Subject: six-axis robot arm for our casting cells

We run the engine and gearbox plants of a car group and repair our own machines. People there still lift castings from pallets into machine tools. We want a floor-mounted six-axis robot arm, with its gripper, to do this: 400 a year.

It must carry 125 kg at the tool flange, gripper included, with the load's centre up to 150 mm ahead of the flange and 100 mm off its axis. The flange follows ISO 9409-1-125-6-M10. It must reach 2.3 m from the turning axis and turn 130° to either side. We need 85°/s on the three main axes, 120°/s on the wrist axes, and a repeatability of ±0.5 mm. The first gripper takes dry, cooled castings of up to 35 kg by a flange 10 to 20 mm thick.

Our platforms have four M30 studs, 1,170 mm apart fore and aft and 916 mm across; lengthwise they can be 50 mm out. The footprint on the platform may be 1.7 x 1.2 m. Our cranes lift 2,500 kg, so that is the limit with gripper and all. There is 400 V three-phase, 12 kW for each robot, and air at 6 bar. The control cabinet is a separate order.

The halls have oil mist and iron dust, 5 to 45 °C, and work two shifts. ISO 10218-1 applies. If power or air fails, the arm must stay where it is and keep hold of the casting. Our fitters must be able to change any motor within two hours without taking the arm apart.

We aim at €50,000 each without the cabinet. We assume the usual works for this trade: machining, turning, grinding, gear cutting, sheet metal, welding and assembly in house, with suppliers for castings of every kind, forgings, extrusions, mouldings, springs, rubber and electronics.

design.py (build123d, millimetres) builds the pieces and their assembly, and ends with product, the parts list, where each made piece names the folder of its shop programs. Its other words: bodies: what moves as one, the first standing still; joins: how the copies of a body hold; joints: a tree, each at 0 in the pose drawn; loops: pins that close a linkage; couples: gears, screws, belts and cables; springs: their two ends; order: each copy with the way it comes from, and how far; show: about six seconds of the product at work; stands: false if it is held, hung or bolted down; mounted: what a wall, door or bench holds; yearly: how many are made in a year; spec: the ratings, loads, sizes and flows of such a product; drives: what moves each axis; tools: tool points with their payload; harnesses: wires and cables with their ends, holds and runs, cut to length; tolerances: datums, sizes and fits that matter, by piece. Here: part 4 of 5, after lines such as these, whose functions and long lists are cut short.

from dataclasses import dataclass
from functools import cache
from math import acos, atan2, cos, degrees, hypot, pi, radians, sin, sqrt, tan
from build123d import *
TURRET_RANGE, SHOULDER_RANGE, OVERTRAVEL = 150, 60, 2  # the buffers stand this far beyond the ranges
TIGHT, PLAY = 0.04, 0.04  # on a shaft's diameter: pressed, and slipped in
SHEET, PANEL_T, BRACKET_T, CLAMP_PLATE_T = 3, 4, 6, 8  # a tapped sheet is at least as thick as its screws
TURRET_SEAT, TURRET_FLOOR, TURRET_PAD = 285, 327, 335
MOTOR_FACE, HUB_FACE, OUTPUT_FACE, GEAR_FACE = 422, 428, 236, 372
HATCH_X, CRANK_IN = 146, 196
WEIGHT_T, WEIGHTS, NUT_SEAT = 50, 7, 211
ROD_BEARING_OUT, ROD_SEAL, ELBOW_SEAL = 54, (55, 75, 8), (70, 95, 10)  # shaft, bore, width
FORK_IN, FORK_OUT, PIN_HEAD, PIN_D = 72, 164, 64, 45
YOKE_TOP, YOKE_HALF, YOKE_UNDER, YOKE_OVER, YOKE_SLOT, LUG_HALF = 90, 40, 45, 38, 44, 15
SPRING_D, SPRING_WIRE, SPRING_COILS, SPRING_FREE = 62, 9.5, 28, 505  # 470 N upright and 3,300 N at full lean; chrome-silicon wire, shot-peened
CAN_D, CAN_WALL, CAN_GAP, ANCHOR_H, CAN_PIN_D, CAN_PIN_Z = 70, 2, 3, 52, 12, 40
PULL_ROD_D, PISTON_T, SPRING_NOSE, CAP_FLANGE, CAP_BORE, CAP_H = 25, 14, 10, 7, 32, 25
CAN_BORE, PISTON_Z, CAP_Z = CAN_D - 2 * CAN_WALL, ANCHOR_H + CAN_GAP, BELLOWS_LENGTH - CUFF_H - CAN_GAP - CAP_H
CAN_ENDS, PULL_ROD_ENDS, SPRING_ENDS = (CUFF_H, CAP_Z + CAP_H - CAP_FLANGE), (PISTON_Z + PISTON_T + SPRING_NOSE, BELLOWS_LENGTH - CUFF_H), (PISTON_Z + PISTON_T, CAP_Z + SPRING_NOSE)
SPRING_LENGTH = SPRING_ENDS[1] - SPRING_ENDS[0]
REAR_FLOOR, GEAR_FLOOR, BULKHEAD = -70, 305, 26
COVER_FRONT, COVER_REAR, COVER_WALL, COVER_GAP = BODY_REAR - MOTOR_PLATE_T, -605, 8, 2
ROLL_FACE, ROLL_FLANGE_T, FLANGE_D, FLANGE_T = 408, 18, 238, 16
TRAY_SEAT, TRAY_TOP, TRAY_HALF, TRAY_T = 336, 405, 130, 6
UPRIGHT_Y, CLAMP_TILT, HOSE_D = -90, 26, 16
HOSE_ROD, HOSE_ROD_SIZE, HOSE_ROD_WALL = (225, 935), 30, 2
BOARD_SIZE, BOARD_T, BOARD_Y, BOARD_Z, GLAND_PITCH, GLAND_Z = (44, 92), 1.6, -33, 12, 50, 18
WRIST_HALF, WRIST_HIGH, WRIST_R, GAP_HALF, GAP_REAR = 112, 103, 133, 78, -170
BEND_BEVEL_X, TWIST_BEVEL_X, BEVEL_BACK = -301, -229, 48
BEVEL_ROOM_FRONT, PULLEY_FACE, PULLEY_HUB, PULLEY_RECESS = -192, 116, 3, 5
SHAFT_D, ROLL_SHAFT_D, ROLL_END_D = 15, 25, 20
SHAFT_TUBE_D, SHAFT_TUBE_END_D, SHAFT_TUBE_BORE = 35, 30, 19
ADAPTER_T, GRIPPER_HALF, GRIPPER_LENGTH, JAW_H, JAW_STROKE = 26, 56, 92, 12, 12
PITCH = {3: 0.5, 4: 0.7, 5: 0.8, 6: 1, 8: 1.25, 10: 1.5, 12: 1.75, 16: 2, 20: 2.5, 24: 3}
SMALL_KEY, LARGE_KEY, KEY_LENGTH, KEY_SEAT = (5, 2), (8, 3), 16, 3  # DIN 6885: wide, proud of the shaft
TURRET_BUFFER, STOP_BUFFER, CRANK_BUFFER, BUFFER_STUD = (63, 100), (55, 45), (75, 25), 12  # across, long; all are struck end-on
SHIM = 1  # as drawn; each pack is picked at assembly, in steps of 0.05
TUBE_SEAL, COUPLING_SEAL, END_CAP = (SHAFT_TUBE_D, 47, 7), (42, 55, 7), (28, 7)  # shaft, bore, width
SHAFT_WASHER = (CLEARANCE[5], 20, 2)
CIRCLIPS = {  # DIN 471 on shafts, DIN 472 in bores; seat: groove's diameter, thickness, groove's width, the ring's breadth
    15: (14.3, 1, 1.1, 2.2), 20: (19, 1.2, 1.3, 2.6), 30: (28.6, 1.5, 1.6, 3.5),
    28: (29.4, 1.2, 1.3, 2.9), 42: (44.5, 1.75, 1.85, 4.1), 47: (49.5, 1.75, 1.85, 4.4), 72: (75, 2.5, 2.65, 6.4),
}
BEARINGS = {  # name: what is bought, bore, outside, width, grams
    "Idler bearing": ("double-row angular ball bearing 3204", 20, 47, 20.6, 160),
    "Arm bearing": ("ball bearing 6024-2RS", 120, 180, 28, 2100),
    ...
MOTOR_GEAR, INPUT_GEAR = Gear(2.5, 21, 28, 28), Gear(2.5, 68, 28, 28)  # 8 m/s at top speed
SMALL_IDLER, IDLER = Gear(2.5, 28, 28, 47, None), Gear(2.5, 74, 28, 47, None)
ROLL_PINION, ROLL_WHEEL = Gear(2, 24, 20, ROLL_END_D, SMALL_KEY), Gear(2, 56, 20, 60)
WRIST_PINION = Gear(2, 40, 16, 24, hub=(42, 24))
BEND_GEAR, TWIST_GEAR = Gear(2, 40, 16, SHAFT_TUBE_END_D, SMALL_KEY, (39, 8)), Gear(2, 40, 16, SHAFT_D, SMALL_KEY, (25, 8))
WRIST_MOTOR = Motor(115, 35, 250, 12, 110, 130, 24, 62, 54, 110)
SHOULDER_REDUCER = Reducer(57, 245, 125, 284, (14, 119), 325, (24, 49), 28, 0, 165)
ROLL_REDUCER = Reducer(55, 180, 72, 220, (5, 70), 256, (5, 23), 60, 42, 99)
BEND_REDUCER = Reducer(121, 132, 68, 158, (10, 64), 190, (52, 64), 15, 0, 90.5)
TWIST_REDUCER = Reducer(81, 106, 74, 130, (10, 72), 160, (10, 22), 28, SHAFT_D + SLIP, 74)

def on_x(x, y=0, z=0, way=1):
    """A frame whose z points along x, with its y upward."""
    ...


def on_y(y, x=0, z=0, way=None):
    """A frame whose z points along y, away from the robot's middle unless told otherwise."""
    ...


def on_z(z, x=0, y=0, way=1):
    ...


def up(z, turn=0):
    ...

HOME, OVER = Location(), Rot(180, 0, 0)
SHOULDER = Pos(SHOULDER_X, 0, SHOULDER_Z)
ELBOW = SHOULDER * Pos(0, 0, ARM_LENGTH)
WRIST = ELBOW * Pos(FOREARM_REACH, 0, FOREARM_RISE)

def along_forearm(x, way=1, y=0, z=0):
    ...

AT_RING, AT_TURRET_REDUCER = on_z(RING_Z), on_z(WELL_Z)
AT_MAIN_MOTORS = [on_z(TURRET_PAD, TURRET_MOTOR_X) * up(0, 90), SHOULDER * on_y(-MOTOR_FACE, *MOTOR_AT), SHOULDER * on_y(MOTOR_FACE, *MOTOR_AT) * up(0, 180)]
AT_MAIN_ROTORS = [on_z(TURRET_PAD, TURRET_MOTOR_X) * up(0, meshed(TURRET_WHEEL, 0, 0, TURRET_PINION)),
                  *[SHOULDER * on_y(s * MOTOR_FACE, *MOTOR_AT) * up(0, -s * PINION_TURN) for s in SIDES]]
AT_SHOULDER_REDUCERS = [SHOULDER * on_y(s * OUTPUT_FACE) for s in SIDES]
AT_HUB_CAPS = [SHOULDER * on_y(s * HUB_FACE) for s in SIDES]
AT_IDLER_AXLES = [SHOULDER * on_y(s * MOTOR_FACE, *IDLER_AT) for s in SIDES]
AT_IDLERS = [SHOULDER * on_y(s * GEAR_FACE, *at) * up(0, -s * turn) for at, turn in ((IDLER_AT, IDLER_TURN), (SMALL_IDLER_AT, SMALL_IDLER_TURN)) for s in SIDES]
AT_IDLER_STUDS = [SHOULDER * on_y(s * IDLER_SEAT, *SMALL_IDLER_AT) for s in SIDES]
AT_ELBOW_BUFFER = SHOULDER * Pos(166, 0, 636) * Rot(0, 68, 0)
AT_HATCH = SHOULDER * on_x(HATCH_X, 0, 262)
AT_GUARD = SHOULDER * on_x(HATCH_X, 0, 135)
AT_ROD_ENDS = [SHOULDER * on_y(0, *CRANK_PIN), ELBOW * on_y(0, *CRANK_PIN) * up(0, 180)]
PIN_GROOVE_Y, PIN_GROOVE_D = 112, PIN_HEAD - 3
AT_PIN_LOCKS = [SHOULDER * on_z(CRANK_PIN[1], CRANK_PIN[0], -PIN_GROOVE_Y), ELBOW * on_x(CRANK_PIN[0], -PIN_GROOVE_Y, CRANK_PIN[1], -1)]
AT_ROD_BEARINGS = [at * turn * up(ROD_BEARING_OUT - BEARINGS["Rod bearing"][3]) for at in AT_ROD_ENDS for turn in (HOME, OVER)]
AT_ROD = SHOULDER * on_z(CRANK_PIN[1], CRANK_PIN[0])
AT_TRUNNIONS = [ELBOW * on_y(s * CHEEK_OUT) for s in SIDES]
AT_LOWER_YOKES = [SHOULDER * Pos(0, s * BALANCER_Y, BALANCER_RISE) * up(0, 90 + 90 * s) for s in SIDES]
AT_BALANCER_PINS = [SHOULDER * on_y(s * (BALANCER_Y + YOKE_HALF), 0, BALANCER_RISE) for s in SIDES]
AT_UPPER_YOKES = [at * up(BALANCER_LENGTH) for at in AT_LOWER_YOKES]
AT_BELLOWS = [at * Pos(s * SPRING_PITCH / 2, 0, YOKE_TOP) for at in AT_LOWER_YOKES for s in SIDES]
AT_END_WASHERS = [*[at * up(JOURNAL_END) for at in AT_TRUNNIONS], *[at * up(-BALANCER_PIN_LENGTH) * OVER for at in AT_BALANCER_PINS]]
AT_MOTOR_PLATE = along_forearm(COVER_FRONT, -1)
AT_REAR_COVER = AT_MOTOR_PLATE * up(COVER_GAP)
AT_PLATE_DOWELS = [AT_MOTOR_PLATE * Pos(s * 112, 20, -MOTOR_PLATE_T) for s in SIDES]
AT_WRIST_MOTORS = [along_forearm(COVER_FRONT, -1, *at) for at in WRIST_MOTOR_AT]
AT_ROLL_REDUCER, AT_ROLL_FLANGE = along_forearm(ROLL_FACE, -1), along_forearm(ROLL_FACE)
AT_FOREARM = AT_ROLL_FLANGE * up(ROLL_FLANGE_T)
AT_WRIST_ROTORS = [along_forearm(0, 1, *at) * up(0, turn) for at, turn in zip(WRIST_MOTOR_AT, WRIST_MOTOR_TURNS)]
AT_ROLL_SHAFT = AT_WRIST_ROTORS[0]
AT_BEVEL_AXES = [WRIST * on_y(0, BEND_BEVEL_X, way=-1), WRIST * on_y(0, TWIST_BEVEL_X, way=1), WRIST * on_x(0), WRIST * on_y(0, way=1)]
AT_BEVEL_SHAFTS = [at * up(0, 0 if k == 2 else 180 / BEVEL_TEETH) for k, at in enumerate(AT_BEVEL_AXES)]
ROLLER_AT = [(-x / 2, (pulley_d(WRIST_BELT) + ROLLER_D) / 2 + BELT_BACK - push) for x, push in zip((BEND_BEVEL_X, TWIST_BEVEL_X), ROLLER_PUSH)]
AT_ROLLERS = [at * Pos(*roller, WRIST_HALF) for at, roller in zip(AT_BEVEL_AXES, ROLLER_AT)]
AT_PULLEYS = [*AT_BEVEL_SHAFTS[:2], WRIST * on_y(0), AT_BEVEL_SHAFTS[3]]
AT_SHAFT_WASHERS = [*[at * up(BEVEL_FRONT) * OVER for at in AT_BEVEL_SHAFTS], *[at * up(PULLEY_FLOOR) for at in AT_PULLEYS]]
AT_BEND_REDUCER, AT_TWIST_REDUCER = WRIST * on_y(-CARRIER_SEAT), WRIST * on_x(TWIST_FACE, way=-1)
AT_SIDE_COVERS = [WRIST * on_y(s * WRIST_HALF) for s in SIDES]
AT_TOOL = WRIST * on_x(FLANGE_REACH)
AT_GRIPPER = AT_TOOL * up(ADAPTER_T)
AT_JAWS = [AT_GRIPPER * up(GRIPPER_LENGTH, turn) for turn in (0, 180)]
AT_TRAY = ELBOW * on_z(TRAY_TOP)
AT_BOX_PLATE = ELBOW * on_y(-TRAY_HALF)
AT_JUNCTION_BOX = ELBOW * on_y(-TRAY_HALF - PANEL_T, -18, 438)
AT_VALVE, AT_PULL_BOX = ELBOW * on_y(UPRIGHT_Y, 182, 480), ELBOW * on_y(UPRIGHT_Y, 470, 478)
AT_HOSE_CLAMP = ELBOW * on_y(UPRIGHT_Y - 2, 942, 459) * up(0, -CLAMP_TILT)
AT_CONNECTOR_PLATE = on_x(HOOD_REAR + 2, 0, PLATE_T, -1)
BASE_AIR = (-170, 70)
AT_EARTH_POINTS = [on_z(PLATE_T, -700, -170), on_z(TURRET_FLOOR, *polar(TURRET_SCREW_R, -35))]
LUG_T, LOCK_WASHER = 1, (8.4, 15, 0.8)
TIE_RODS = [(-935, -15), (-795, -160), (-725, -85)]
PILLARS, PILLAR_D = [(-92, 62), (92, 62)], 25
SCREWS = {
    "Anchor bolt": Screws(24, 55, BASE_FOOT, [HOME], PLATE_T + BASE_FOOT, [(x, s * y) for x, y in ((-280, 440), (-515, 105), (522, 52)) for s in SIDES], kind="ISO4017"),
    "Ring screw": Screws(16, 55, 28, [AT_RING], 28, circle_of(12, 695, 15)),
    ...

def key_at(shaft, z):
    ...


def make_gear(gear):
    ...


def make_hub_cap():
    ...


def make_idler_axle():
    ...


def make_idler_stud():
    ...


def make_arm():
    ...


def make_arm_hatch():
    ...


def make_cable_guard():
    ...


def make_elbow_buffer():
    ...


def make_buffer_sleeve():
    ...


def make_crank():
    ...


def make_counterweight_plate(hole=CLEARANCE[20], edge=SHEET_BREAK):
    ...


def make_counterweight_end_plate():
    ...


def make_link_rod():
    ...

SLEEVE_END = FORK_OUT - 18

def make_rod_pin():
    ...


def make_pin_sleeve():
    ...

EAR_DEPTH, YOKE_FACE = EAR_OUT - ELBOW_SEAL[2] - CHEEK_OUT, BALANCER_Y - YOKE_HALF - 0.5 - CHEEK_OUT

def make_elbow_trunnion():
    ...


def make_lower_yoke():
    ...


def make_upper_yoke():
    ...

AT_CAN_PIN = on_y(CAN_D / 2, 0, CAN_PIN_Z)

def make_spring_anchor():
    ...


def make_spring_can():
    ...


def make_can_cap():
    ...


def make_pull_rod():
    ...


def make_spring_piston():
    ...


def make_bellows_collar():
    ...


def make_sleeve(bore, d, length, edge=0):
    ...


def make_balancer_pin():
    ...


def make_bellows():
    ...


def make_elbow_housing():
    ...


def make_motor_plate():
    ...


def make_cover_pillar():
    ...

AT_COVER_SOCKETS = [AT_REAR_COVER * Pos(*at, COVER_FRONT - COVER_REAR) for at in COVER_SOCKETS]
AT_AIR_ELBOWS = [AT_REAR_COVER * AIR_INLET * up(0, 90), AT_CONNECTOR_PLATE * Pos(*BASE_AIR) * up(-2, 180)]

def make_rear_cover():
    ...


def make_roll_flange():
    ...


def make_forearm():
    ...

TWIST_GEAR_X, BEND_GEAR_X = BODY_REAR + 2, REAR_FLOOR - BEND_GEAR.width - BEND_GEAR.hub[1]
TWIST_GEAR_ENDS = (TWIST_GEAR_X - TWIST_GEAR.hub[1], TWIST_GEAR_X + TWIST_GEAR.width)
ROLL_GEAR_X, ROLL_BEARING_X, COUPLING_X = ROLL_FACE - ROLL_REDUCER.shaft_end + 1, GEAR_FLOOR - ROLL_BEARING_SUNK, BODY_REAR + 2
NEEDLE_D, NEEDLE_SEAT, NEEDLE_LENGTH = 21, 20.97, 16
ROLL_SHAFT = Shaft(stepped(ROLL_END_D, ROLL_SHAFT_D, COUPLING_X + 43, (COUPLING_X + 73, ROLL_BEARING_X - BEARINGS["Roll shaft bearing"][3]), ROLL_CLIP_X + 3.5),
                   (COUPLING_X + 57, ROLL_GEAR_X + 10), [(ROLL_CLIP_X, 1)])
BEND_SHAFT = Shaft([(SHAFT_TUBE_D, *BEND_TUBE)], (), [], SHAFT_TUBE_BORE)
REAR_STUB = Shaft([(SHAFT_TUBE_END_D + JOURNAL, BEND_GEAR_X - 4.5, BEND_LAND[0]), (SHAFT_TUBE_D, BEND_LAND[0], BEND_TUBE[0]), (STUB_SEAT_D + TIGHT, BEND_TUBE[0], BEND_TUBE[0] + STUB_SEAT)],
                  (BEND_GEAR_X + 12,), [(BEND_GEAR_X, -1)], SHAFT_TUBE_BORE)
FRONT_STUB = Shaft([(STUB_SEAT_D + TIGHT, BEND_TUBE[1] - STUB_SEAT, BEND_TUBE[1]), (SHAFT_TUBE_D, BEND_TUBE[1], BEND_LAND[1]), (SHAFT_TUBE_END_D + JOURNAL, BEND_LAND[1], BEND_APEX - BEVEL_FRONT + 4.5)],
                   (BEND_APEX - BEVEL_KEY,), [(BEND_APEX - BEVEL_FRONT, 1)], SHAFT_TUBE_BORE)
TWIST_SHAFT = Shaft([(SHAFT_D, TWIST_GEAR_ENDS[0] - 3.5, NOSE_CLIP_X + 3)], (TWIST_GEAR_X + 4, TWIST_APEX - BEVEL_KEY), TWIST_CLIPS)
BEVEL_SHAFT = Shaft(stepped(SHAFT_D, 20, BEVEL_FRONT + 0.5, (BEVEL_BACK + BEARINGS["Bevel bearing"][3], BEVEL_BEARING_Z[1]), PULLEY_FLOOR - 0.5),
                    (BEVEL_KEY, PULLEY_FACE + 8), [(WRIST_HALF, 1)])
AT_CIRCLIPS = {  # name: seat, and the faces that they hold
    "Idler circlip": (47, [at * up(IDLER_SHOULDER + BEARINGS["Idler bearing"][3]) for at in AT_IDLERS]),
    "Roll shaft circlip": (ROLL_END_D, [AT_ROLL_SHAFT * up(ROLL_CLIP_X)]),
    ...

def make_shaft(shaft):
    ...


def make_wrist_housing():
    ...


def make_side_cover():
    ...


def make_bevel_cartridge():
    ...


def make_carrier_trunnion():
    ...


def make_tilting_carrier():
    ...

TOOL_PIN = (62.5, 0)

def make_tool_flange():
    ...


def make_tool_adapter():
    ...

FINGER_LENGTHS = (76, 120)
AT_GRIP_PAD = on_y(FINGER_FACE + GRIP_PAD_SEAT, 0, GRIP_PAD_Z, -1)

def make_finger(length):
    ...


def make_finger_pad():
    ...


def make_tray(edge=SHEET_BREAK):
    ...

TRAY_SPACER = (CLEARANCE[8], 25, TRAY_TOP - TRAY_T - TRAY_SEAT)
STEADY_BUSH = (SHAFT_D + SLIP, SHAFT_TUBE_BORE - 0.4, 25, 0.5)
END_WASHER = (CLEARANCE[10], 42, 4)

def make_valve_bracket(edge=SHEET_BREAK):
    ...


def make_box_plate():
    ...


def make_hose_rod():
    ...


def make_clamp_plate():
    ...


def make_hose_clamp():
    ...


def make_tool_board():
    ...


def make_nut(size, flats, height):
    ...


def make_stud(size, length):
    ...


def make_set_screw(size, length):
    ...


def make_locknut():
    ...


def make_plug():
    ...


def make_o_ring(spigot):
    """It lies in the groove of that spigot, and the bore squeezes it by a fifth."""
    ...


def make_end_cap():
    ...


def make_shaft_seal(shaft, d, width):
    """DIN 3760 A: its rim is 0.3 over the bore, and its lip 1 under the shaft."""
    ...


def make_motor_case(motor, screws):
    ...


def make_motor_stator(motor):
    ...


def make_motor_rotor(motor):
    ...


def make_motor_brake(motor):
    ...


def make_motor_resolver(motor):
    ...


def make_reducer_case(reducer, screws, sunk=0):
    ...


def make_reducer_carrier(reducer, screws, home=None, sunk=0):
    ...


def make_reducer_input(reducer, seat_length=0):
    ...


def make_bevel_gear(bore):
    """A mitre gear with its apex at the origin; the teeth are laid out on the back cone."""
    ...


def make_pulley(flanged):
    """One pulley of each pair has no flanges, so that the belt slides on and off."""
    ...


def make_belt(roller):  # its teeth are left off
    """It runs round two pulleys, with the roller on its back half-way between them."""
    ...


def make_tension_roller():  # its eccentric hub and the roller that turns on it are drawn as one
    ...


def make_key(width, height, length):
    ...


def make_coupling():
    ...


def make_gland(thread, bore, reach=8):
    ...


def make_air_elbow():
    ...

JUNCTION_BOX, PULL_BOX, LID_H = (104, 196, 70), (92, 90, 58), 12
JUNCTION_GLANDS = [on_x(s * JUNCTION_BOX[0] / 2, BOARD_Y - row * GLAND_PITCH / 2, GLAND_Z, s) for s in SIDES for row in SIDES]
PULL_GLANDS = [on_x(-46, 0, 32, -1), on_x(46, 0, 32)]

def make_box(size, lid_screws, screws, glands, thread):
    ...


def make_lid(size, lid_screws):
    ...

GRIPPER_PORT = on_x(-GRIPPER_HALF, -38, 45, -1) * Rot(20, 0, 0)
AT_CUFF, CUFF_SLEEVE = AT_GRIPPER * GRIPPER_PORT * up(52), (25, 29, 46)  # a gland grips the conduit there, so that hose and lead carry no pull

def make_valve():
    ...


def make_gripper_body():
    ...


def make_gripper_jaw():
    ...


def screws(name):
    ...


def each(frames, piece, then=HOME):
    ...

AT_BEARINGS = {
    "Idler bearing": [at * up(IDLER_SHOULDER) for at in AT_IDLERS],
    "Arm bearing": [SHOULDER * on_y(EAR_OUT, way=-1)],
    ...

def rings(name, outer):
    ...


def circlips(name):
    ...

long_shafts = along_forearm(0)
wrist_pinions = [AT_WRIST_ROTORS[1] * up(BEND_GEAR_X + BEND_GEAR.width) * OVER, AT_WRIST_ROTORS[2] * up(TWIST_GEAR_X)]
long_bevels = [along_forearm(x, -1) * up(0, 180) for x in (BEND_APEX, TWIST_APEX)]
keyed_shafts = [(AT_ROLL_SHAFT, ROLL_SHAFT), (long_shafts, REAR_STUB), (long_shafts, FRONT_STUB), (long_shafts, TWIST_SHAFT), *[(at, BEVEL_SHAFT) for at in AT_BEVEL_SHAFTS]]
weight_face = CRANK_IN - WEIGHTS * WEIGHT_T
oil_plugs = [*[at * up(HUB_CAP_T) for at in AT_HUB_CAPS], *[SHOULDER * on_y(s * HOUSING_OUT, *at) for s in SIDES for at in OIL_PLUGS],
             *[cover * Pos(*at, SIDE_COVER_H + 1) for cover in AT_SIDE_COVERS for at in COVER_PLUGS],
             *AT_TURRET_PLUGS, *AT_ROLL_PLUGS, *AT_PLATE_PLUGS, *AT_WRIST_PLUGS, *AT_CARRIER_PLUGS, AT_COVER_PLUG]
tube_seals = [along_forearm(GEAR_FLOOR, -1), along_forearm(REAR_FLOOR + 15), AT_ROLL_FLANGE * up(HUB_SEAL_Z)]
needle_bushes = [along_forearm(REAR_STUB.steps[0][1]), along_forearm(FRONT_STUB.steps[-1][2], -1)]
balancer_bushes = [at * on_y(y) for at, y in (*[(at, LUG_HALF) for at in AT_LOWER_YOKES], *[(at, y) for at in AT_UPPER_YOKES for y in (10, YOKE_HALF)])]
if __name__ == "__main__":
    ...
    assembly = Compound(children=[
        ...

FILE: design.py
        *each(AT_SHOULDER_REDUCERS, make_reducer_input(SHOULDER_REDUCER, INPUT_GEAR.width + 1)),  # Shoulder reducer input
        *each(AT_SHOULDER_REDUCERS, make_gear(INPUT_GEAR), up(GEAR_FACE - OUTPUT_FACE)),  # Input gear
        *each(AT_IDLERS[:2], make_gear(IDLER)),  # Idler gear
        *each(AT_IDLERS[2:], make_gear(SMALL_IDLER)),  # Small idler gear
        *each(AT_IDLER_STUDS, make_idler_stud()),  # Idler stud
        *each(AT_MAIN_ROTORS[1:], make_gear(MOTOR_GEAR), up(GEAR_FACE - MOTOR_FACE)),  # Motor pinion
        *each(AT_IDLER_AXLES, make_idler_axle()),  # Idler axle
        *each(AT_IDLER_AXLES, make_o_ring(70)),  # Idler axle seal
        *each(AT_HUB_CAPS, make_hub_cap()),  # Hub cap
        *each(AT_HUB_CAPS, make_o_ring(100)),  # Hub cap seal
        *each(oil_plugs, make_plug()),  # Screw plug
        SHOULDER * make_arm(),  # Upright arm-1

        AT_HATCH * make_arm_hatch(),  # Arm hatch-1
        AT_GUARD * make_cable_guard(),  # Cable guard-1
        AT_ELBOW_BUFFER * make_elbow_buffer(),  # Elbow buffer-1
        *each([AT_ELBOW_BUFFER * Pos(*at) for at in SCREWS["Elbow buffer screw"].spots], make_buffer_sleeve()),  # Buffer sleeve
        SHOULDER * make_crank(),  # Elbow crank-1
        *each([SHOULDER * on_y(CRANK_IN - k * WEIGHT_T, way=-1) for k in range(WEIGHTS - 1)], make_counterweight_plate()),  # Counterweight plate
        SHOULDER * on_y(weight_face + WEIGHT_T) * make_counterweight_end_plate(),  # Counterweight end plate-1
        *each([SHOULDER * on_y(weight_face + 4, *at) for at in TIE_RODS], make_stud(20, 380)),  # Tie rod
        *each([SHOULDER * on_y(NUT_SEAT, *at) for at in TIE_RODS], make_nut(20, 30, 18)),  # Tie rod nut
        AT_ROD * make_link_rod(),  # Link rod-1
        *each(AT_ROD_BEARINGS, make_shaft_seal(*ROD_SEAL), up(BEARINGS["Rod bearing"][3] + 1)),  # Rod seal
        *each(AT_BEARINGS["Elbow bearing"], make_shaft_seal(*ELBOW_SEAL), up(-ELBOW_SEAL[2] - 0.5)),  # Elbow seal
        *each(AT_ROD_ENDS, make_rod_pin()),  # Rod pin
        *each(AT_ROD_ENDS, make_pin_sleeve(), OVER),  # Pin sleeve
        *each(AT_ROD_ENDS, make_locknut(), OVER * up(SLEEVE_END)),  # Locknut
        *each(AT_PIN_LOCKS, make_set_screw(12, 20), up(PIN_GROOVE_D / 2 + 20)),  # Pin set screw
        *each(AT_TRUNNIONS, make_elbow_trunnion()),  # Elbow trunnion
        *each(AT_TRUNNIONS, make_sleeve(60.1, 70, SHIM), up(EAR_DEPTH)),  # Trunnion shim
        *each(AT_LOWER_YOKES, make_lower_yoke()),  # Lower yoke
        *each(AT_UPPER_YOKES, make_upper_yoke()),  # Upper yoke
        *each(balancer_bushes, make_sleeve(30.02, 36 + TIGHT, 2 * LUG_HALF, 0.5), OVER),  # Balancer bush
        *each(AT_BALANCER_PINS, make_balancer_pin()),  # Balancer pin
        *each(AT_END_WASHERS, make_sleeve(*END_WASHER)),  # End washer
        *each(AT_BELLOWS, make_spring_anchor()),  # Spring anchor
        *each(AT_BELLOWS, make_spring_can()),  # Spring can
        *each(AT_BELLOWS, make_sleeve(0, CAN_PIN_D, CAN_D, 1.2), AT_CAN_PIN * OVER),  # Can pin
        *each(AT_BELLOWS, make_can_cap(), up(CAP_Z)),  # Can cap
        *each(AT_BELLOWS, make_sleeve(PULL_ROD_D + 0.1, CAP_BORE + TIGHT, CAP_H, 0.5), up(CAP_Z)),  # Pull rod bush
        *each(AT_BELLOWS, make_pull_rod()),  # Pull rod
        *each(AT_BELLOWS, make_spring_piston()),  # Spring piston
        *each(AT_BELLOWS, make_bellows_collar(), up(PULL_ROD_ENDS[1])),  # Bellows collar
        *each(AT_BELLOWS, make_stud(16, 35), up(17)),  # Anchor stud
        *each(AT_BELLOWS, make_sleeve(SPRING_D - 2 * SPRING_WIRE, SPRING_D, SPRING_LENGTH), up(SPRING_ENDS[0])),  # Balancer spring
        *each(AT_BELLOWS, make_bellows()),  # Bellows
        ELBOW * make_elbow_housing(),  # Elbow housing-1
        AT_MOTOR_PLATE * make_motor_plate(),  # Motor plate-1
        *each(AT_PLATE_DOWELS, make_sleeve(0, 8, 24, 0.8), up(-12)),  # Motor plate dowel
        *each([AT_MOTOR_PLATE * Pos(*at) for at in PILLARS], make_cover_pillar()),  # Cover pillar
        AT_REAR_COVER * make_rear_cover(),  # Rear cover-1
        *each(AT_COVER_SOCKETS, make_gland(16, 0)),  # Service socket
        *each(AT_AIR_ELBOWS, make_air_elbow()),  # Air elbow
        AT_CONNECTOR_PLATE * Pos(*BASE_AIR, -PANEL_T) * OVER * make_nut(16, 22, 4),  # Bulkhead nut-1
        *each(AT_WRIST_MOTORS, make_motor_case(WRIST_MOTOR, "Wrist motor screw")),  # Wrist motor case
        *each(AT_WRIST_MOTORS, make_motor_stator(WRIST_MOTOR)),  # Wrist motor stator
        *each(AT_WRIST_ROTORS, make_motor_rotor(WRIST_MOTOR), up(COVER_FRONT) * OVER),  # Wrist motor rotor
        *each(AT_WRIST_MOTORS, make_motor_brake(WRIST_MOTOR)),  # Wrist motor brake
        *each(AT_WRIST_MOTORS, make_motor_resolver(WRIST_MOTOR)),  # Wrist motor resolver
        AT_ROLL_SHAFT * up(COUPLING_X) * make_coupling(),  # Roll coupling-1
        AT_ROLL_SHAFT * up(REAR_FLOOR) * make_shaft_seal(*COUPLING_SEAL),  # Coupling seal-1
        AT_ROLL_SHAFT * up(ROLL_BEARING_X) * make_sleeve(ROLL_END_D + 0.1, 27, ROLL_GEAR_X - ROLL_BEARING_X),  # Roll pinion spacer-1
        AT_ROLL_SHAFT * make_shaft(ROLL_SHAFT),  # Roll shaft-1
        AT_ROLL_SHAFT * up(ROLL_GEAR_X) * make_gear(ROLL_PINION),  # Roll pinion-1
        AT_ROLL_REDUCER * up(ROLL_REDUCER.shaft_end - ROLL_WHEEL.width - 1) * make_gear(ROLL_WHEEL),  # Roll gear-1
        AT_ROLL_REDUCER * make_reducer_case(ROLL_REDUCER, "Roll case screw", 9),  # Roll reducer case-1
        AT_ROLL_REDUCER * make_reducer_carrier(ROLL_REDUCER, "Roll flange screw", AT_ROLL_REDUCER),  # Roll reducer carrier-1
        AT_ROLL_REDUCER * make_reducer_input(ROLL_REDUCER, ROLL_WHEEL.width + 1),  # Roll reducer input-1
        *each(tube_seals, make_shaft_seal(*TUBE_SEAL)),  # Bend shaft seal
        AT_ROLL_FLANGE * make_roll_flange(),  # Roll hub-1
        AT_FOREARM * make_forearm(),  # Forearm-1
        long_shafts * make_shaft(BEND_SHAFT),  # Bend shaft-1
        long_shafts * make_shaft(REAR_STUB),  # Rear stub-1
        long_shafts * make_shaft(FRONT_STUB),  # Front stub-1
        long_shafts * make_shaft(TWIST_SHAFT),  # Twist shaft-1
        along_forearm(ROLL_FACE) * make_sleeve(*STEADY_BUSH),  # Steady bush-1
        *each(needle_bushes, make_sleeve(SHAFT_D + PLAY, NEEDLE_D, NEEDLE_LENGTH, 0.4)),  # Needle bearing
        *each([at * key_at(shaft, z) for at, shaft in keyed_shafts for z in shaft.keys], make_key(SMALL_KEY[0], KEY_SEAT + SMALL_KEY[1], KEY_LENGTH)),  # Parallel key
        *each(wrist_pinions, make_gear(WRIST_PINION)),  # Wrist motor gear
        along_forearm(BEND_GEAR_X) * make_gear(BEND_GEAR),  # Bend shaft gear-1
        along_forearm(TWIST_GEAR_ENDS[1]) * OVER * make_gear(TWIST_GEAR),  # Twist shaft gear-1
        WRIST * on_x(GAP_REAR) * make_end_cap(),  # Wrist end cap-1
        WRIST * make_wrist_housing(),  # Wrist housing-1
        *each(AT_SIDE_COVERS, make_side_cover()),  # Wrist side cover
        *each(AT_BEVEL_AXES[:3], make_bevel_cartridge()),  # Bevel cartridge
        AT_BEVEL_AXES[3] * make_carrier_trunnion(),  # Carrier trunnion-1
        *each(AT_BEVEL_SHAFTS, make_shaft(BEVEL_SHAFT)),  # Bevel shaft
        *each([*AT_BEVEL_SHAFTS, long_bevels[1]], make_bevel_gear(SHAFT_D)),  # Bevel gear
        long_bevels[0] * make_bevel_gear(SHAFT_TUBE_END_D),  # Hollow bevel gear-1
        *each([*AT_BEVEL_SHAFTS, long_bevels[1]], make_sleeve(SHAFT_D + 0.1, 21, SHIM), up(BEVEL_BACK - SHIM)),  # Bevel shim
        long_bevels[0] * up(BEVEL_BACK - SHIM) * make_sleeve(SHAFT_TUBE_END_D + 0.1, 42, SHIM),  # Bend shaft shim-1
        *each(AT_PULLEYS[:2], make_pulley(True), up(PULLEY_FACE)),  # Wrist pulley
        *each(AT_PULLEYS[2:], make_pulley(False), up(PULLEY_FACE)),  # Centre pulley
        *each(AT_SHAFT_WASHERS, make_sleeve(*SHAFT_WASHER)),  # Shaft end washer
        *each(AT_ROLLERS, make_tension_roller()),  # Tension roller
        AT_BEVEL_AXES[0] * up(PULLEY_FACE) * make_belt(ROLLER_AT[0]),  # Bend belt-1
        AT_BEVEL_AXES[1] * up(PULLEY_FACE) * make_belt(ROLLER_AT[1]),  # Twist belt-1
        AT_BEND_REDUCER * make_reducer_case(BEND_REDUCER, "Bend case screw"),  # Bend reducer case-1
        AT_BEND_REDUCER * make_reducer_carrier(BEND_REDUCER, "Bend output screw", sunk=12),  # Bend reducer carrier-1
        AT_BEND_REDUCER * make_reducer_input(BEND_REDUCER, BEND_REDUCER.shaft_end - BEND_REDUCER.length),  # Bend reducer input-1
        WRIST * make_tilting_carrier(),  # Tilting carrier-1
        AT_TWIST_REDUCER * make_reducer_case(TWIST_REDUCER, "Twist case screw"),  # Twist reducer case-1
        AT_TWIST_REDUCER * make_reducer_carrier(TWIST_REDUCER, "Tool flange screw", AT_TWIST_REDUCER),  # Twist reducer carrier-1
        AT_TWIST_REDUCER * up(0, 180) * make_reducer_input(TWIST_REDUCER),  # Twist reducer input-1
        AT_TOOL * make_tool_flange(),  # Tool flange-1
        AT_TOOL * Pos(*TOOL_PIN, -10) * make_sleeve(0, 10, 20, 0.5),  # Tool dowel-1
        AT_TOOL * make_tool_adapter(),  # Gripper adapter-1
        AT_GRIPPER * make_gripper_body(),  # Gripper body-1
        AT_CUFF * OVER * make_sleeve(*CUFF_SLEEVE),  # Gland sleeve-1
        *each(AT_JAWS, make_gripper_jaw()),  # Gripper jaw
        AT_JAWS[0] * up(JAW_H) * make_finger(FINGER_LENGTHS[0]),  # Upper finger-1
        AT_JAWS[1] * up(JAW_H) * make_finger(FINGER_LENGTHS[1]),  # Lower finger-1
        *each(AT_JAWS, make_finger_pad(), up(JAW_H) * AT_GRIP_PAD),  # Finger pad
        *each([ELBOW * Pos(*at, TRAY_SEAT) for at in SCREWS["Tray screw"].spots], make_sleeve(*TRAY_SPACER)),  # Tray spacer
        AT_TRAY * make_tray(),  # Service tray-1
        AT_TRAY * make_valve_bracket(),  # Valve bracket-1
        AT_VALVE * make_valve(),  # Solenoid valve-1
        AT_BOX_PLATE * make_box_plate(),  # Box plate-1
        AT_JUNCTION_BOX * make_box(JUNCTION_BOX, "Junction lid screw", "Junction box screw", JUNCTION_GLANDS, 16),  # Junction box-1
        AT_JUNCTION_BOX * make_lid(JUNCTION_BOX, "Junction lid screw"),  # Junction box lid-1
        AT_JUNCTION_BOX * Pos(0, BOARD_Y, BOARD_Z) * make_tool_board(),  # Tool board-1
        *each([AT_JUNCTION_BOX * at for at in JUNCTION_GLANDS], make_gland(16, 4.5)),  # Cable gland
        AT_PULL_BOX * make_box(PULL_BOX, "Pull lid screw", "Pull box screw", PULL_GLANDS, 25),  # Pull box-1
        AT_PULL_BOX * make_lid(PULL_BOX, "Pull lid screw"),  # Pull box lid-1
        *each([AT_PULL_BOX * at for at in PULL_GLANDS] + [AT_CUFF], make_gland(25, HOSE_D)),  # Conduit gland
        SCREWS["Hose rod screw"].frames[0] * up(HOSE_ROD_SIZE / 2) * make_hose_rod(),  # Hose rod-1
        AT_HOSE_CLAMP * make_clamp_plate(),  # Clamp plate-1
        AT_HOSE_CLAMP * make_hose_clamp(),  # Hose clamp-1
        *rings("Idler bearing", False),  # Idler bearing inner
        *rings("Idler bearing", True),  # Idler bearing outer
        *rings("Arm bearing", False),  # Arm bearing inner
        *rings("Arm bearing", True),  # Arm bearing outer
        *rings("Elbow bearing", False),  # Elbow bearing inner
        *rings("Elbow bearing", True),  # Elbow bearing outer
        *rings("Rod bearing", False),  # Rod bearing inner
        *rings("Rod bearing", True),  # Rod bearing outer
        *rings("Roll shaft bearing", False),  # Roll shaft bearing inner
        *rings("Roll shaft bearing", True),  # Roll shaft bearing outer
        *rings("Tube rear bearing", False),  # Tube rear bearing inner
        *rings("Tube rear bearing", True),  # Tube rear bearing outer
        *rings("Tube front bearing", False),  # Tube front bearing inner
        *rings("Tube front bearing", True),  # Tube front bearing outer
        *rings("Shaft nose bearing", False),  # Shaft nose bearing inner
        *rings("Shaft nose bearing", True),  # Shaft nose bearing outer
        *rings("Bevel bearing", False),  # Bevel bearing inner
        *rings("Bevel bearing", True),  # Bevel bearing outer
        *rings("Carrier bearing", False),  # Carrier bearing inner
        *rings("Carrier bearing", True),  # Carrier bearing outer
        *circlips("Idler circlip"),  # Idler circlip
        *circlips("Roll shaft circlip"),  # Roll shaft circlip
        *circlips("Roll bearing circlip"),  # Roll bearing circlip
        *circlips("Bend shaft circlip"),  # Bend shaft circlip
        *circlips("Bend bearing circlip"),  # Bend bearing circlip
        *circlips("Shaft circlip"),  # Shaft circlip
        *circlips("Nose bearing circlip"),  # Nose bearing circlip
        *screws("Anchor bolt"),  # Anchor bolt
        *screws("Ring screw"),  # Ring screw
        *screws("Turret screw"),  # Turret screw
        *screws("Well screw"),  # Well screw
        *screws("Turret case screw"),  # Turret case screw
        *screws("Main motor screw"),  # Main motor screw
        *screws("Foot screw"),  # Foot screw
        *screws("Shoulder case screw"),  # Shoulder case screw
        *screws("Hub screw"),  # Hub screw
        *screws("Hub cap screw"),  # Hub cap screw
        *screws("Idler axle screw"),  # Idler axle screw
        *screws("Idler stud screw"),  # Idler stud screw
        *screws("Elbow buffer screw"),  # Elbow buffer screw
        *screws("Hatch screw"),  # Hatch screw
        *screws("Guard screw"),  # Guard screw
        *screws("Trunnion screw"),  # Trunnion screw
        *screws("Tension bolt"),  # Tension bolt
        *screws("Piston screw"),  # Piston screw
        *screws("End screw"),  # End screw
        *screws("Motor plate screw"),  # Motor plate screw
        *screws("Wrist motor screw"),  # Wrist motor screw
        *screws("Pillar screw"),  # Pillar screw
        *screws("Rear cover screw"),  # Rear cover screw
        *screws("Roll case screw"),  # Roll case screw
        *screws("Roll flange screw"),  # Roll flange screw
        *screws("Forearm screw"),  # Forearm screw
        *screws("Wrist screw"),  # Wrist screw
        *screws("Blanking screw"),  # Blanking screw
        *screws("Cartridge screw"),  # Cartridge screw
        *screws("Carrier trunnion screw"),  # Carrier trunnion screw
        *screws("Bend case screw"),  # Bend case screw
        *screws("Bend output screw"),  # Bend output screw
        *screws("Twist case screw"),  # Twist case screw
        *screws("Tool flange screw"),  # Tool flange screw
        *screws("Side cover screw"),  # Side cover screw
        *screws("Adapter screw"),  # Adapter screw
        *screws("Gripper screw"),  # Gripper screw
        *screws("Finger screw"),  # Finger screw
        *screws("Tray screw"),  # Tray screw
        *screws("Upright screw"),  # Upright screw
        *screws("Box plate screw"),  # Box plate screw
        *screws("Junction box screw"),  # Junction box screw
        *screws("Junction lid screw"),  # Junction lid screw
        *screws("Board screw"),  # Board screw
        *screws("Valve screw"),  # Valve screw
        *screws("Pull box screw"),  # Pull box screw
        *screws("Pull lid screw"),  # Pull lid screw
        *screws("Hose rod screw"),  # Hose rod screw
        *screws("Hose clamp screw"),  # Hose clamp screw
        *screws("Connector plate screw"),  # Connector plate screw
        *screws("Hood screw"),  # Hood screw
        *screws("Socket screw"),  # Socket screw
        *screws("Cable post screw"),  # Cable post screw
        *screws("Cable clamp screw"),  # Cable clamp screw
        *screws("Roller screw"),  # Roller screw
        *screws("Shaft end screw"),  # Shaft end screw
        *screws("Earth screw"),  # Earth screw
        *each(AT_EARTH_POINTS, make_sleeve(*LOCK_WASHER), up(LUG_T)),  # Earth lock washer
    ])


# ================================================================ product
CREAM, BLACK, GREY, RUST = "#d9c5a5 paint", "#1c1d21 paint", "#9a9ea3 paint", "#6f3d31 paint"
IRON, ALLOY, MILD, C45, CRMO, GEAR_STEEL = "ductile iron", "aluminium A356", "mild steel S235", "steel C45", "alloy steel 42CrMo4", "case-hardening steel 16MnCr5"
WROUGHT, SHAFTING, S355, DC01 = "aluminium 6061-T6", "hardened shaft steel", "structural steel S355", "steel DC01"
MADE = [
    (IRON, BLACK, ["Base"]),
    (IRON, CREAM, ["Turret", "Near shoulder housing", "Far shoulder housing", "Upright arm", "Elbow crank", "Link rod", "Tilting carrier"]),
    (ALLOY, CREAM, ["Elbow housing", "Forearm", "Wrist housing", "Wrist side cover"]),
    (ALLOY, "#e2d9c8 paint", ["Rear cover"]),
    (MILD, "#8d857e paint", ["Mounting plate"]),
    (MILD, CREAM, ["Counterweight plate", "Service tray"]),
    (MILD, "#45363a paint", ["Clamp plate"]),
    (MILD, "#b9b4a6 paint", ["Hose rod"]),
    (MILD, "zinc steel", ["Cable post"]),
    (MILD, "blackened steel", ["Spring can", "Can cap"]),
    ("cast iron", "steel", ["Spring piston"]),
    (DC01, BLACK, ["Connector hood"]),
    (MILD, BLACK, ["Connector plate"]),
    (DC01, CREAM, ["Arm hatch", "Cable guard"]),
    (MILD, GREY, ["Valve bracket"]),
    (MILD, "#6b4e30 paint", ["Box plate"]),
    (S355, "steel", ["Cable tube"]),
    (C45, RUST, ["Hub cap"]),
    (C45, CREAM, ["Idler axle"]),
    (IRON, "#33363b paint", ["Lower yoke", "Upper yoke"]),
    (C45, "blackened steel", ["Spring anchor", "Bellows collar", "Roll hub", "Tool flange"]),
    (C45, "steel", ["Bevel cartridge", "Carrier trunnion", "Idler stud"]),
    (SHAFTING, "steel", ["Roll shaft", "Bend shaft", "Rear stub", "Front stub", "Twist shaft", "Bevel shaft", "Pull rod"]),
    (CRMO, "blackened steel", ["Rod pin", "Pin sleeve", "Elbow trunnion", "Balancer pin"]),
    (GEAR_STEEL, "steel", ["Turret gear", "Turret pinion", "Input gear", "Idler gear", "Small idler gear", "Motor pinion", "Roll pinion", "Roll gear"]),
    (WROUGHT, CREAM, ["Motor plate"]),
    (WROUGHT, "aluminium", ["Cover pillar", "Tray spacer"]),
    (WROUGHT, "#94796c paint", ["Gripper adapter"]),
    (WROUGHT, "#4d3836 paint", ["Upper finger", "Lower finger"]),
    ("phosphor bronze", "bronze", ["Steady bush"]),
    ("rubber NBR", "#d9481c plastic", ["Elbow buffer"]),
    ("spring steel", "blackened steel", ["Balancer spring"]),
    ("FR4", "green", ["Tool board"]),
    ("rubber NBR", "black rubber", ["Finger pad"]),
]


def thread(d, pitch, frame, length, male=False):
    return {"male": male, "d": d, "pitch": pitch, "from": frame.position, "to": (frame * up(-length)).position}


def threads(name, home=None, count=None):
    pattern = SCREWS[name]
    return [thread(pattern.size, PITCH[pattern.size], at * up(-pattern.grip), pattern.thread) for at in pattern.within(home)[:count]]


def bought(what, finish, material, grams, tapped_holes=()):
    return {"bought": what, "finish": finish, "material": material, "grams": grams, **({"threads": list(tapped_holes)} if tapped_holes else {})}


MOTOR_PARTS, REDUCER_PARTS = ("case", "stator", "rotor", "brake", "resolver"), ("case", "carrier", "input")


def motor_pieces(name, what, grams):
    looks = (("#414a55 paint", "aluminium"), ("copper", "steel"), ("steel", "steel"), ("zinc steel", "steel"), ("brass", "steel"))
    return {f"{name} {part}": bought(what, *look, g) for part, look, g in zip(MOTOR_PARTS, looks, grams)}


def reducer_pieces(name, what, grams, case=(), carrier=(), finish="steel", shaft=()):
    return {f"{name} {part}": bought(what, look, "steel", g, holes) for part, look, g, holes in zip(REDUCER_PARTS, (finish, "steel", "steel"), grams, (case, carrier, shaft))}


GRIPPER = "pneumatic gripper cylinder, bore 100, closed by its springs and opened by air, with rack and pinion between its parallel jaws and a position sensor"
PIECES = {
    **{name: {"folder": name.lower().replace(" ", "_"), "material": material, "finish": finish} for material, finish, names in MADE for name in names},
    "Counterweight end plate": {"folder": "counterweight_end_plate", "material": MILD, "finish": CREAM, "threads": [thread(20, PITCH[20], Pos(*at, WEIGHT_T), WEIGHT_T) for at in TIE_RODS]},
    **{name: {"bought": f"{s.kind} M{s.size}x{s.length}"} for name, s in SCREWS.items()},
    **{f"{name} {side}": bought(b[0], "steel", "steel", share * b[4]) for name, b in BEARINGS.items() for side, share in (("inner", 0.3), ("outer", 0.7))},
    **motor_pieces("Main motor", "AC servomotor 400 V 5 kW 22 Nm 3000 rpm, with 24 V brake 32 Nm, resolver and thermistor", (5500, 10500, 5500, 3200, 300)),
    **motor_pieces("Wrist motor", "AC servomotor 400 V 2 kW 7 Nm 3000 rpm, with 24 V brake 10 Nm, resolver and thermistor", (2100, 3400, 2200, 800, 200)),
    **reducer_pieces("Turret reducer", "hollow cycloidal reducer size 320C with seal, 35.6:1, 3136 Nm", (32000, 42000, 5000), case=threads("Turret case screw")),
    **reducer_pieces("Shoulder reducer", "cycloidal reducer size 320 with main bearings and seal, 57:1, 3136 Nm", (14500, 29000, 900), carrier=threads("Hub screw")),
    **reducer_pieces("Roll reducer", "hollow cycloidal reducer size 220 with roller main bearings and seal, 55:1, 1100 Nm, tilting moment 4400 Nm", (8200, 12200, 1600),
                     (), threads("Roll flange screw", AT_ROLL_REDUCER), CREAM),
    **reducer_pieces("Bend reducer", "sealed cycloidal reducer size 80N with main bearings, 121:1, 784 Nm", (3300, 5800, 200),
                     shaft=[thread(5, PITCH[5], up(BEND_REDUCER.shaft_end), SCREWS["Shaft end screw"].thread)]),
    **reducer_pieces("Twist reducer", "sealed cycloidal reducer size 42N with main bearings, 81:1, 412 Nm", (2400, 3600, 300), carrier=threads("Tool flange screw", AT_TWIST_REDUCER)),
    "Slewing bearing outer": bought("sealed crossed roller slewing bearing 560x730x50", "steel", "steel", 29000),
    "Slewing bearing inner": bought("sealed crossed roller slewing bearing 560x730x50", "steel", "steel", 28000, threads("Turret screw")),
    "Cable tube seal": bought("radial shaft seal 110x130x12", "black rubber", "rubber FKM", 70),
    "Bend shaft seal": bought("radial shaft seal 35x47x7", "black rubber", "rubber FKM", 10),
    "Coupling seal": bought("radial shaft seal 42x55x7", "black rubber", "rubber FKM", 12),
    "Wrist end cap": bought("rubber-coated sealing cap 28x7", "black rubber", "rubber NBR", 7),
    **{name: bought(f"circlip DIN {471 if CIRCLIPS[size][0] < size else 472} {size}x{CIRCLIPS[size][1]}", "blackened steel", "spring steel", round(size * size / 280, 1)) | {"flexible": size != ROLL_END_D}
       for name, (size, _) in AT_CIRCLIPS.items()},
    "Hub cap seal": bought("O-ring 94x3 NBR", "black rubber", "rubber NBR", 3),
    "Idler axle seal": bought("O-ring 64x3 NBR", "black rubber", "rubber NBR", 2),
    "Motor seal": bought("O-ring 173x3 NBR", "black rubber", "rubber NBR", 5),
    "Screw plug": bought("screw plug M10 with sealing ring", "blackened steel", "steel", 8, [thread(10, 1.5, HOME, 7, True)]),
    **{name: bought(f"polyurethane stop buffer {d}x{length}, 95 Shore A, on a steel plate with stud M{BUFFER_STUD}", "#d9481c plastic", "TPU", grams,
                    [thread(BUFFER_STUD, PITCH[BUFFER_STUD], HOME, BUFFER_STUD, True)])
       for name, (d, length), grams in (("Turret buffer", TURRET_BUFFER, 440), ("Stop buffer", STOP_BUFFER, 180), ("Crank buffer", CRANK_BUFFER, 230))},
    "Grease nipple": bought("grease nipple DIN 71412 A M6", "zinc steel", "steel", 3, [thread(6, PITCH[6], HOME, 5, True)]),
    "Rod seal": bought("radial shaft seal 55x75x8", "black rubber", "rubber NBR", 22),
    "Elbow seal": bought("radial shaft seal 70x95x10", "black rubber", "rubber NBR", 42),
    "Foot key": bought("parallel key DIN 6885 A 20x12x110", "steel", "steel", 200),
    "Turret shim": bought("laminated peel shim ring 382x450x1", "steel", "steel", 335),
    "Rating plate": bought("self-adhesive aluminium plate 220x95x1", "aluminium", "aluminium", 56),
    "Name plate": bought("self-adhesive aluminium plate 285x60x1", "aluminium", "aluminium", 46),
    "Buffer sleeve": bought("flanged spacer sleeve 8.4x12x28", "zinc steel", "steel", 16),
    "Pin set screw": {"bought": "ISO4026 M12x20"},
    "Trunnion shim": bought("shim ring pack 60x70", "steel", "steel", 8),
    "Bevel shim": bought("shim ring pack DIN 988 15x21", "steel", "steel", 1),
    "Bend shaft shim": bought("shim ring pack DIN 988 30x42", "steel", "steel", 5),
    "Roll pinion spacer": bought("spacer sleeve 20x27x11", "steel", "steel", 22),
    "Shaft end washer": bought("shaft end washer 5.5x20x2", "blackened steel", "steel", 5),
    "Motor plate dowel": {"bought": "ISO2338 8x24"},
    "Tension roller": bought("eccentric belt tension roller 62x24, 5 mm throw", "steel", "steel", 380),
    "Gland sleeve": bought("threaded conduit coupler M25x1.5", "blackened steel", "steel", 55, [thread(25, 1.5, up(CUFF_SLEEVE[2]), CUFF_SLEEVE[2])]),
    "Cable clamp": bought("hinged cable clamp for bundles to 28, rubber lined", "black plastic", "PA6", 60),
    "Hose clamp": bought("five-way pipe clamp DIN 3015 for 16 mm", "#2f8f72 plastic", "PP", 220),
    "Base socket": bought("heavy-duty connector socket, size 16B, 32 poles and earth, 16 A 500 V", GREY, "aluminium", 280),
    "Signal socket": bought("heavy-duty connector socket, size 16B, 40 poles, 10 A 250 V", GREY, "aluminium", 270),
    "Service socket": bought("M12 panel feed-through 4-pin, M16 thread", "nickel", "brass", 25, [thread(16, 1.5, HOME, 8, True)]),
    "Air elbow": bought("bulkhead push-in elbow 6 mm, M16 thread", "nickel", "brass", 70, [thread(16, 1.5, up(2), 8, True)]),
    "Tie rod": {"bought": "ROD M20x380"},
    "Bulkhead nut": bought("thin lock nut M16x1.5", "nickel", "brass", 7, [thread(16, 1.5, up(4), 4)]),
    "Tie rod nut": {"bought": "ISO4032 M20"},
    "Can pin": {"bought": f"ISO2338 {CAN_PIN_D}x{CAN_D}"},
    "Anchor stud": {"bought": "ROD M16x35"},
    "Tool dowel": {"bought": "ISO2338 10x20"},
    "Locknut": bought("self-locking slotted nut M45x1.5, size KM9", "steel", "steel", 110, [thread(PIN_D, 1.5, up(10), 10)]),
    "Earth lock washer": bought("serrated lock washer DIN 6798 A 8.4", "zinc steel", "steel", 1),
    "End washer": bought("shaft end washer 11x42x4", "blackened steel", "steel", 40),
    "Pull rod bush": bought("self-lubricating bronze plain bearing bush 25x32x25 with graphite plugs", "bronze", "phosphor bronze", 65),
    "Balancer bush": bought("self-lubricating bronze plain bearing bush 30x36x30 with graphite plugs", "bronze", "phosphor bronze", 80),
    "Bellows": bought("rod bellows 74x92x585 with beaded cuffs and breather holes", "#5b403e rubber", "rubber CR", 300),
    "Roll coupling": bought("rigid sleeve coupling 24/20 with keyways, ground outside", "steel", "steel", 530),
    "Needle bearing": bought("sealed needle roller bearing HK1516-2RS", "steel", "steel", 15),
    "Parallel key": bought("parallel key DIN 6885 A 5x5x16", "steel", "steel", 3),
    "Wrist motor gear": bought("hardened and ground spur gear module 2, 40 teeth, bore 24", "steel", "steel", 730),
    "Bend shaft gear": bought("hardened and ground spur gear module 2, 40 teeth, bore 30", "steel", "steel", 560),
    "Twist shaft gear": bought("hardened and ground spur gear module 2, 40 teeth, bore 15", "steel", "steel", 630),
    "Wrist pulley": bought("toothed pulley 24-8M-20, bore 15", "aluminium", "aluminium", 160),
    "Centre pulley": bought("toothed pulley 24-8M-20 without flanges, bore 15", "aluminium", "aluminium", 150),
    "Bend belt": bought("toothed belt HTD 800-8M-20", "black rubber", "rubber CR", 90),
    "Twist belt": bought("toothed belt HTD 656-8M-20", "black rubber", "rubber CR", 74),
    "Bevel gear": bought("hardened mitre gear module 3, 20 teeth, bore 15", "steel", "steel", 260),
    "Hollow bevel gear": bought("hardened mitre gear module 3, 20 teeth, bore 30", "steel", "steel", 230),
    "Gripper body": bought(GRIPPER, "#5a4846 paint", "aluminium", 3600, [thread(25, 1.5, GRIPPER_PORT * up(14), 8, True)]),
    "Gripper jaw": bought(GRIPPER, "blackened steel", "steel", 600, threads("Finger screw")),
    "Solenoid valve": bought("3/2 solenoid valve 24 V 4 W, 6 mm push-in", "#b4b8c0 paint", "aluminium", 380),
    "Junction box": bought("enclosure 104x196x82 IP65", CREAM, "aluminium", 520, threads("Junction lid screw") + threads("Board screw") + [thread(16, 1.5, at, 3) for at in JUNCTION_GLANDS]),
    "Junction box lid": bought("lid of enclosure 104x196x82", CREAM, "aluminium", 220),
    "Pull box": bought("enclosure 92x90x70 IP65", "#b6bfc8 plastic", "PC", 120, threads("Pull lid screw") + [thread(25, 1.5, at, 3) for at in PULL_GLANDS]),
    "Pull box lid": bought("lid of enclosure 92x90x70", "#b6bfc8 plastic", "PC", 45),
    "Cable gland": bought("cable gland M16 for 4 to 8 mm", "grey plastic", "PA6", 8, [thread(16, 1.5, HOME, 8, True)]),
    "Exit gland": bought("split cable gland M24x1.5 for 13 mm", "black plastic", "PA6", 15, [thread(24, 1.5, HOME, 8, True)]),

    "Conduit gland": bought("conduit gland M25 for 16 mm", "grey plastic", "PA6", 15, [thread(25, 1.5, HOME, 8, True)]),
}


def copies(names, *numbers):
    """Names of copies: the pieces of a comma-separated list, each with those numbers."""
    return [f"{name}-{k}" for name in names.split(", ") for k in numbers or (1,)]


def screws_of(names, *frames):
    """Names of the screws of those patterns: all, or those in the frames with these numbers."""
    return [f"{name}-{(f - 1) * len(SCREWS[name].spots) + k + 1}" for name in names.split(", ")
            for f in frames or range(1, len(SCREWS[name].frames) + 1) for k in range(len(SCREWS[name].spots))]


def fixed_motor(name, *numbers):
    return [f"{name} {part}-{k}" for part in MOTOR_PARTS if part != "rotor" for k in numbers]


def bevel_spindle(k):
    ends = copies("Shaft end washer, Shaft end screw", *((k,) if k == 3 else (k, k + 4)))
    return copies("Bevel shaft, Bevel gear, Bevel shim, Shaft circlip", k) + copies("Bevel bearing inner", 2 * k - 1, 2 * k) + copies("Parallel key", 2 * k + 5, 2 * k + 6) + ends


DRIVE_SIDES = (("shoulder", 1), ("elbow", 2))
BALANCER_SIDES = (("near", 1), ("far", 2))
STUBS = copies("Rear stub, Front stub")
BODIES = {
    "base": copies("Mounting plate, Base"),
    "turret": copies("Turret, Turret shim, Rating plate, Cable tube, Slewing bearing inner, Turret reducer case, Near shoulder housing, Far shoulder housing") + fixed_motor("Main motor", 1, 2, 3)
    + copies("Cable post, Exit gland, Shoulder reducer case, Idler axle, Idler axle seal, Idler stud, Hub cap, Hub cap seal, Balancer bush", 1, 2)
    + copies("Turret buffer, Stop buffer, Crank buffer, Grease nipple, Foot key", 1, 2) + copies("Idler bearing inner", 1, 2, 3, 4) + copies("Earth screw, Earth lock washer", 2)
    + copies("Cable clamp", 3, 4) + copies("Screw plug", *range(1, 7), 11, 12) + copies("Motor seal", 1, 2, 3) + screws_of("Cable clamp screw", 3, 4)
    + screws_of("Turret screw, Turret case screw, Main motor screw, Foot screw, Shoulder case screw, Hub cap screw, Idler axle screw, Idler stud screw, Cable post screw"),
    "turret input": copies("Turret reducer input, Turret gear"),
    "turret rotor": copies("Main motor rotor, Turret pinion"),
    "arm": copies("Upright arm, Shoulder reducer carrier, Arm bearing outer, Arm hatch, Cable guard, Elbow buffer") + copies("Elbow bearing outer, Elbow seal, Buffer sleeve", 1, 2)
    + copies("Cable clamp", 5, 6) + copies("Stop buffer", 3) + copies("Grease nipple", 3, 4)
    + screws_of("Hub screw", 1) + screws_of("Elbow buffer screw, Hatch screw, Guard screw") + screws_of("Cable clamp screw", 5, 6),
    "crank": copies("Elbow crank, Arm bearing inner, Rod pin, Pin sleeve, Locknut, Pin set screw") + copies("Shoulder reducer carrier", 2) + copies("Rod bearing inner", 1, 2) + screws_of("Hub screw", 2)
    + copies("Counterweight plate", *range(1, WEIGHTS)) + copies("Counterweight end plate") + copies("Tie rod, Tie rod nut", 1, 2, 3),
    **{f"{axis} input": copies("Shoulder reducer input, Input gear", k) for axis, k in DRIVE_SIDES},
    **{f"{axis} idler": copies("Idler gear, Idler bearing outer, Idler circlip", k) for axis, k in DRIVE_SIDES},
    **{f"{axis} small idler": copies("Small idler gear", k) + copies("Idler bearing outer, Idler circlip", k + 2) for axis, k in DRIVE_SIDES},
    **{f"{axis} rotor": copies("Main motor rotor", k + 1) + copies("Motor pinion", k) for axis, k in DRIVE_SIDES},
    "rod": copies("Link rod") + copies("Rod bearing outer, Rod seal", 1, 2, 3, 4) + copies("Grease nipple", 5, 6),
    **{f"{side} lower yoke": copies("Lower yoke, Balancer pin", k) + copies("End washer, End screw", k + 2)
       + copies("Anchor stud, Spring anchor, Spring can, Can pin, Can cap, Pull rod bush, Balancer spring, Bellows", 2 * k - 1, 2 * k) for side, k in BALANCER_SIDES},
    **{f"{side} upper yoke": copies("Upper yoke", k) + copies("Balancer bush", 2 * k + 1, 2 * k + 2)
       + copies("Pull rod, Spring piston, Piston screw, Bellows collar", 2 * k - 1, 2 * k) + screws_of("Tension bolt", k) for side, k in BALANCER_SIDES},
    "elbow housing": copies("Elbow housing, Motor plate, Rear cover, Air elbow, Roll reducer case, Coupling seal, Roll shaft bearing outer, Roll bearing circlip, Tube rear bearing outer")
    + copies("Service tray, Valve bracket, Solenoid valve, Box plate, Junction box, Junction box lid, Tool board, Pull box, Pull box lid, Hose rod, Clamp plate, Hose clamp")
    + copies("Elbow trunnion, Elbow bearing inner, End washer, End screw, Cover pillar, Service socket, Bend shaft seal, Motor plate dowel, Conduit gland, Trunnion shim", 1, 2)
    + copies("Rod pin, Pin sleeve, Locknut, Pin set screw", 2) + copies("Screw plug", 13, 14, 15, 16, 22)
    + copies("Rod bearing inner", 3, 4) + copies("Tray spacer, Cable gland", 1, 2, 3, 4) + fixed_motor("Wrist motor", 1, 2, 3) + copies("Cable clamp", 7) + screws_of("Cable clamp screw", 7)
    + screws_of("Trunnion screw, Motor plate screw, Wrist motor screw, Pillar screw, Rear cover screw, Roll case screw, Tray screw, Upright screw, Box plate screw, Junction box screw")
    + screws_of("Junction lid screw, Board screw, Valve screw, Pull box screw, Pull lid screw, Hose rod screw, Hose clamp screw"),
    "roll input": copies("Roll reducer input, Roll gear"),
    "roll rotor": copies("Wrist motor rotor, Roll coupling, Roll shaft, Roll pinion, Roll pinion spacer, Roll shaft circlip, Roll shaft bearing inner") + copies("Parallel key", 1, 2),
    "forearm": copies("Forearm, Roll hub, Roll reducer carrier, Wrist housing, Bend reducer case, Tube front bearing outer, Carrier bearing outer, Bend belt, Twist belt")
    + copies("Bend bearing circlip, Shaft nose bearing outer, Nose bearing circlip, Wrist end cap, Name plate, Blanking screw")
    + copies("Wrist side cover, Bevel cartridge, Tension roller, Roller screw", 1, 2) + copies("Bevel bearing outer", 1, 2, 3, 4) + copies("Bend shaft seal", 3) + copies("Screw plug", 7, 8, 9, 10, 17, 18)
    + screws_of("Roll flange screw, Forearm screw, Wrist screw, Bend case screw, Side cover screw") + screws_of("Cartridge screw", 1, 2),
    "bend input": copies("Bend reducer input, Centre pulley") + copies("Shaft end washer, Shaft end screw", 7),
    "bend bevel": bevel_spindle(1) + copies("Wrist pulley"),
    "bend shaft": copies("Bend shaft, Rear stub, Front stub, Hollow bevel gear, Bend shaft shim, Bend shaft gear, Tube rear bearing inner, Tube front bearing inner")
    + copies("Needle bearing, Bend shaft circlip", 1, 2) + copies("Parallel key", 3, 4),
    "bend rotor": copies("Wrist motor rotor", 2) + copies("Wrist motor gear"),
    "carrier": copies("Tilting carrier, Carrier trunnion, Carrier bearing inner, Bend reducer carrier, Twist reducer case") + copies("Bevel cartridge", 3) + copies("Bevel bearing outer", 5, 6, 7, 8)
    + screws_of("Carrier trunnion screw, Bend output screw, Twist case screw") + screws_of("Cartridge screw", 3) + copies("Screw plug", 19, 20, 21),
    "twist input": bevel_spindle(3) + copies("Twist reducer input"),
    "centre bevel": bevel_spindle(4) + copies("Centre pulley", 2),
    "twist bevel": bevel_spindle(2) + copies("Wrist pulley", 2),
    "twist shaft": copies("Twist shaft, Steady bush, Twist shaft gear, Shaft nose bearing inner") + copies("Bevel gear, Bevel shim", 5)
    + copies("Parallel key", 5, 6) + copies("Shaft circlip", *range(5, 11)),
    "twist rotor": copies("Wrist motor rotor", 3) + copies("Wrist motor gear", 2),
    "flange": copies("Tool flange, Twist reducer carrier, Tool dowel, Gripper adapter, Gripper body, Gland sleeve") + copies("Conduit gland", 3)
    + screws_of("Tool flange screw, Adapter screw, Gripper screw"),
    "upper jaw": ["Gripper jaw-1", "Upper finger-1", "Finger pad-1"] + screws_of("Finger screw", 1),
    "lower jaw": ["Gripper jaw-2", "Lower finger-1", "Finger pad-2"] + screws_of("Finger screw", 2),
}

X, Y, Z = Vector(1, 0, 0), Vector(0, 1, 0), Vector(0, 0, 1)


def hinge(name, on, frame, axis, moves=None, **more):
    return {"name": name, "type": "hinge", "on": on, "moves": moves or name, "at": frame.position, "axis": axis, **more}


def slide(name, on, frame, axis, moves=None, **more):
    return {**hinge(name, on, frame, axis, moves, **more), "type": "slide"}


JOINTS = [
    hinge("turret", "base", on_z(TURRET_SEAT), Z, range=[-TURRET_RANGE, TURRET_RANGE]),
    hinge("shoulder", "turret", SHOULDER, Y, "arm", range=[-SHOULDER_RANGE, SHOULDER_RANGE], after={"elbow": 30}),
    # The elbow's range counts from the arm, between its two buffers. The controller also keeps the sum of shoulder and elbow,
    # which is the crank's angle and the forearm's pitch, within -30 to 80; ranges can't say so
    hinge("elbow", "arm", ELBOW, Y, "elbow housing", range=[-55, 65], after={"shoulder": 25}),
    hinge("crank", "turret", AT_SHOULDER_REDUCERS[1], Y),
    hinge("rod pivot", "crank", AT_ROD_ENDS[0], Y, "rod"),
    hinge("roll", "elbow housing", AT_ROLL_FLANGE, X, "forearm", range=[-270, 270]),
    hinge("bend", "forearm", WRIST, Y, "carrier", range=[-120, 120]),
    hinge("twist", "carrier", AT_TWIST_REDUCER, X, "flange", range=[-270, 270]),
    slide("grip", "flange", AT_JAWS[0], Z, "upper jaw", range=[-JAW_STROKE, 0]),
    slide("lower jaw", "flange", AT_JAWS[1], Z),
    hinge("turret input", "turret", AT_TURRET_REDUCER, Z),
    hinge("turret rotor", "turret", AT_MAIN_MOTORS[0], Z),
    *[hinge(f"{axis} {stage}", "turret", frame, Y) for axis, k in DRIVE_SIDES
      for stage, frame in (("input", AT_SHOULDER_REDUCERS[k - 1]), ("idler", AT_IDLERS[k - 1]), ("small idler", AT_IDLERS[k + 1]), ("rotor", AT_MAIN_MOTORS[k]))],
    *[hinge(f"{side} lower yoke", "turret", AT_LOWER_YOKES[k - 1], Y) for side, k in BALANCER_SIDES],
    *[slide(f"{side} upper yoke", f"{side} lower yoke", AT_BELLOWS[2 * k - 1] * up(CAP_Z), Z) for side, k in BALANCER_SIDES],
    hinge("roll input", "elbow housing", AT_ROLL_REDUCER, X),
    hinge("roll rotor", "elbow housing", AT_WRIST_MOTORS[0], X),
    hinge("bend input", "forearm", AT_BEND_REDUCER, Y),
    hinge("bend bevel", "forearm", AT_BEVEL_AXES[0] * up(BEVEL_BACK), Y),
    hinge("bend shaft", "forearm", AT_BEARINGS["Tube front bearing"][0], X),
    hinge("bend rotor", "elbow housing", AT_WRIST_MOTORS[1], X),
    hinge("twist input", "carrier", AT_BEVEL_AXES[2] * up(BEVEL_BACK), X),
    hinge("centre bevel", "carrier", AT_BEVEL_AXES[3] * up(BEVEL_BACK), Y),
    hinge("twist bevel", "forearm", AT_BEVEL_AXES[1] * up(BEVEL_BACK), Y),
    hinge("twist shaft", "forearm", AT_BEARINGS["Shaft nose bearing"][0], X),
    hinge("twist rotor", "elbow housing", AT_WRIST_MOTORS[2], X),
]


def geared(follows, drive, ratio, follower, driver, **more):
    return {"follows": follows, "drive": drive, "ratio": ratio, "between": [follower, driver], **more}


def reduced(axis, ratio, name, k=1):
    return geared(f"{axis} input", axis, ratio, f"{name} reducer input-{k}", f"{name} reducer carrier-{k}", unit=True)


def belted(follows, drive, follower, driver, belt):
    return {"follows": follows, "drive": drive, "between": [follower, driver], "belt": belt}
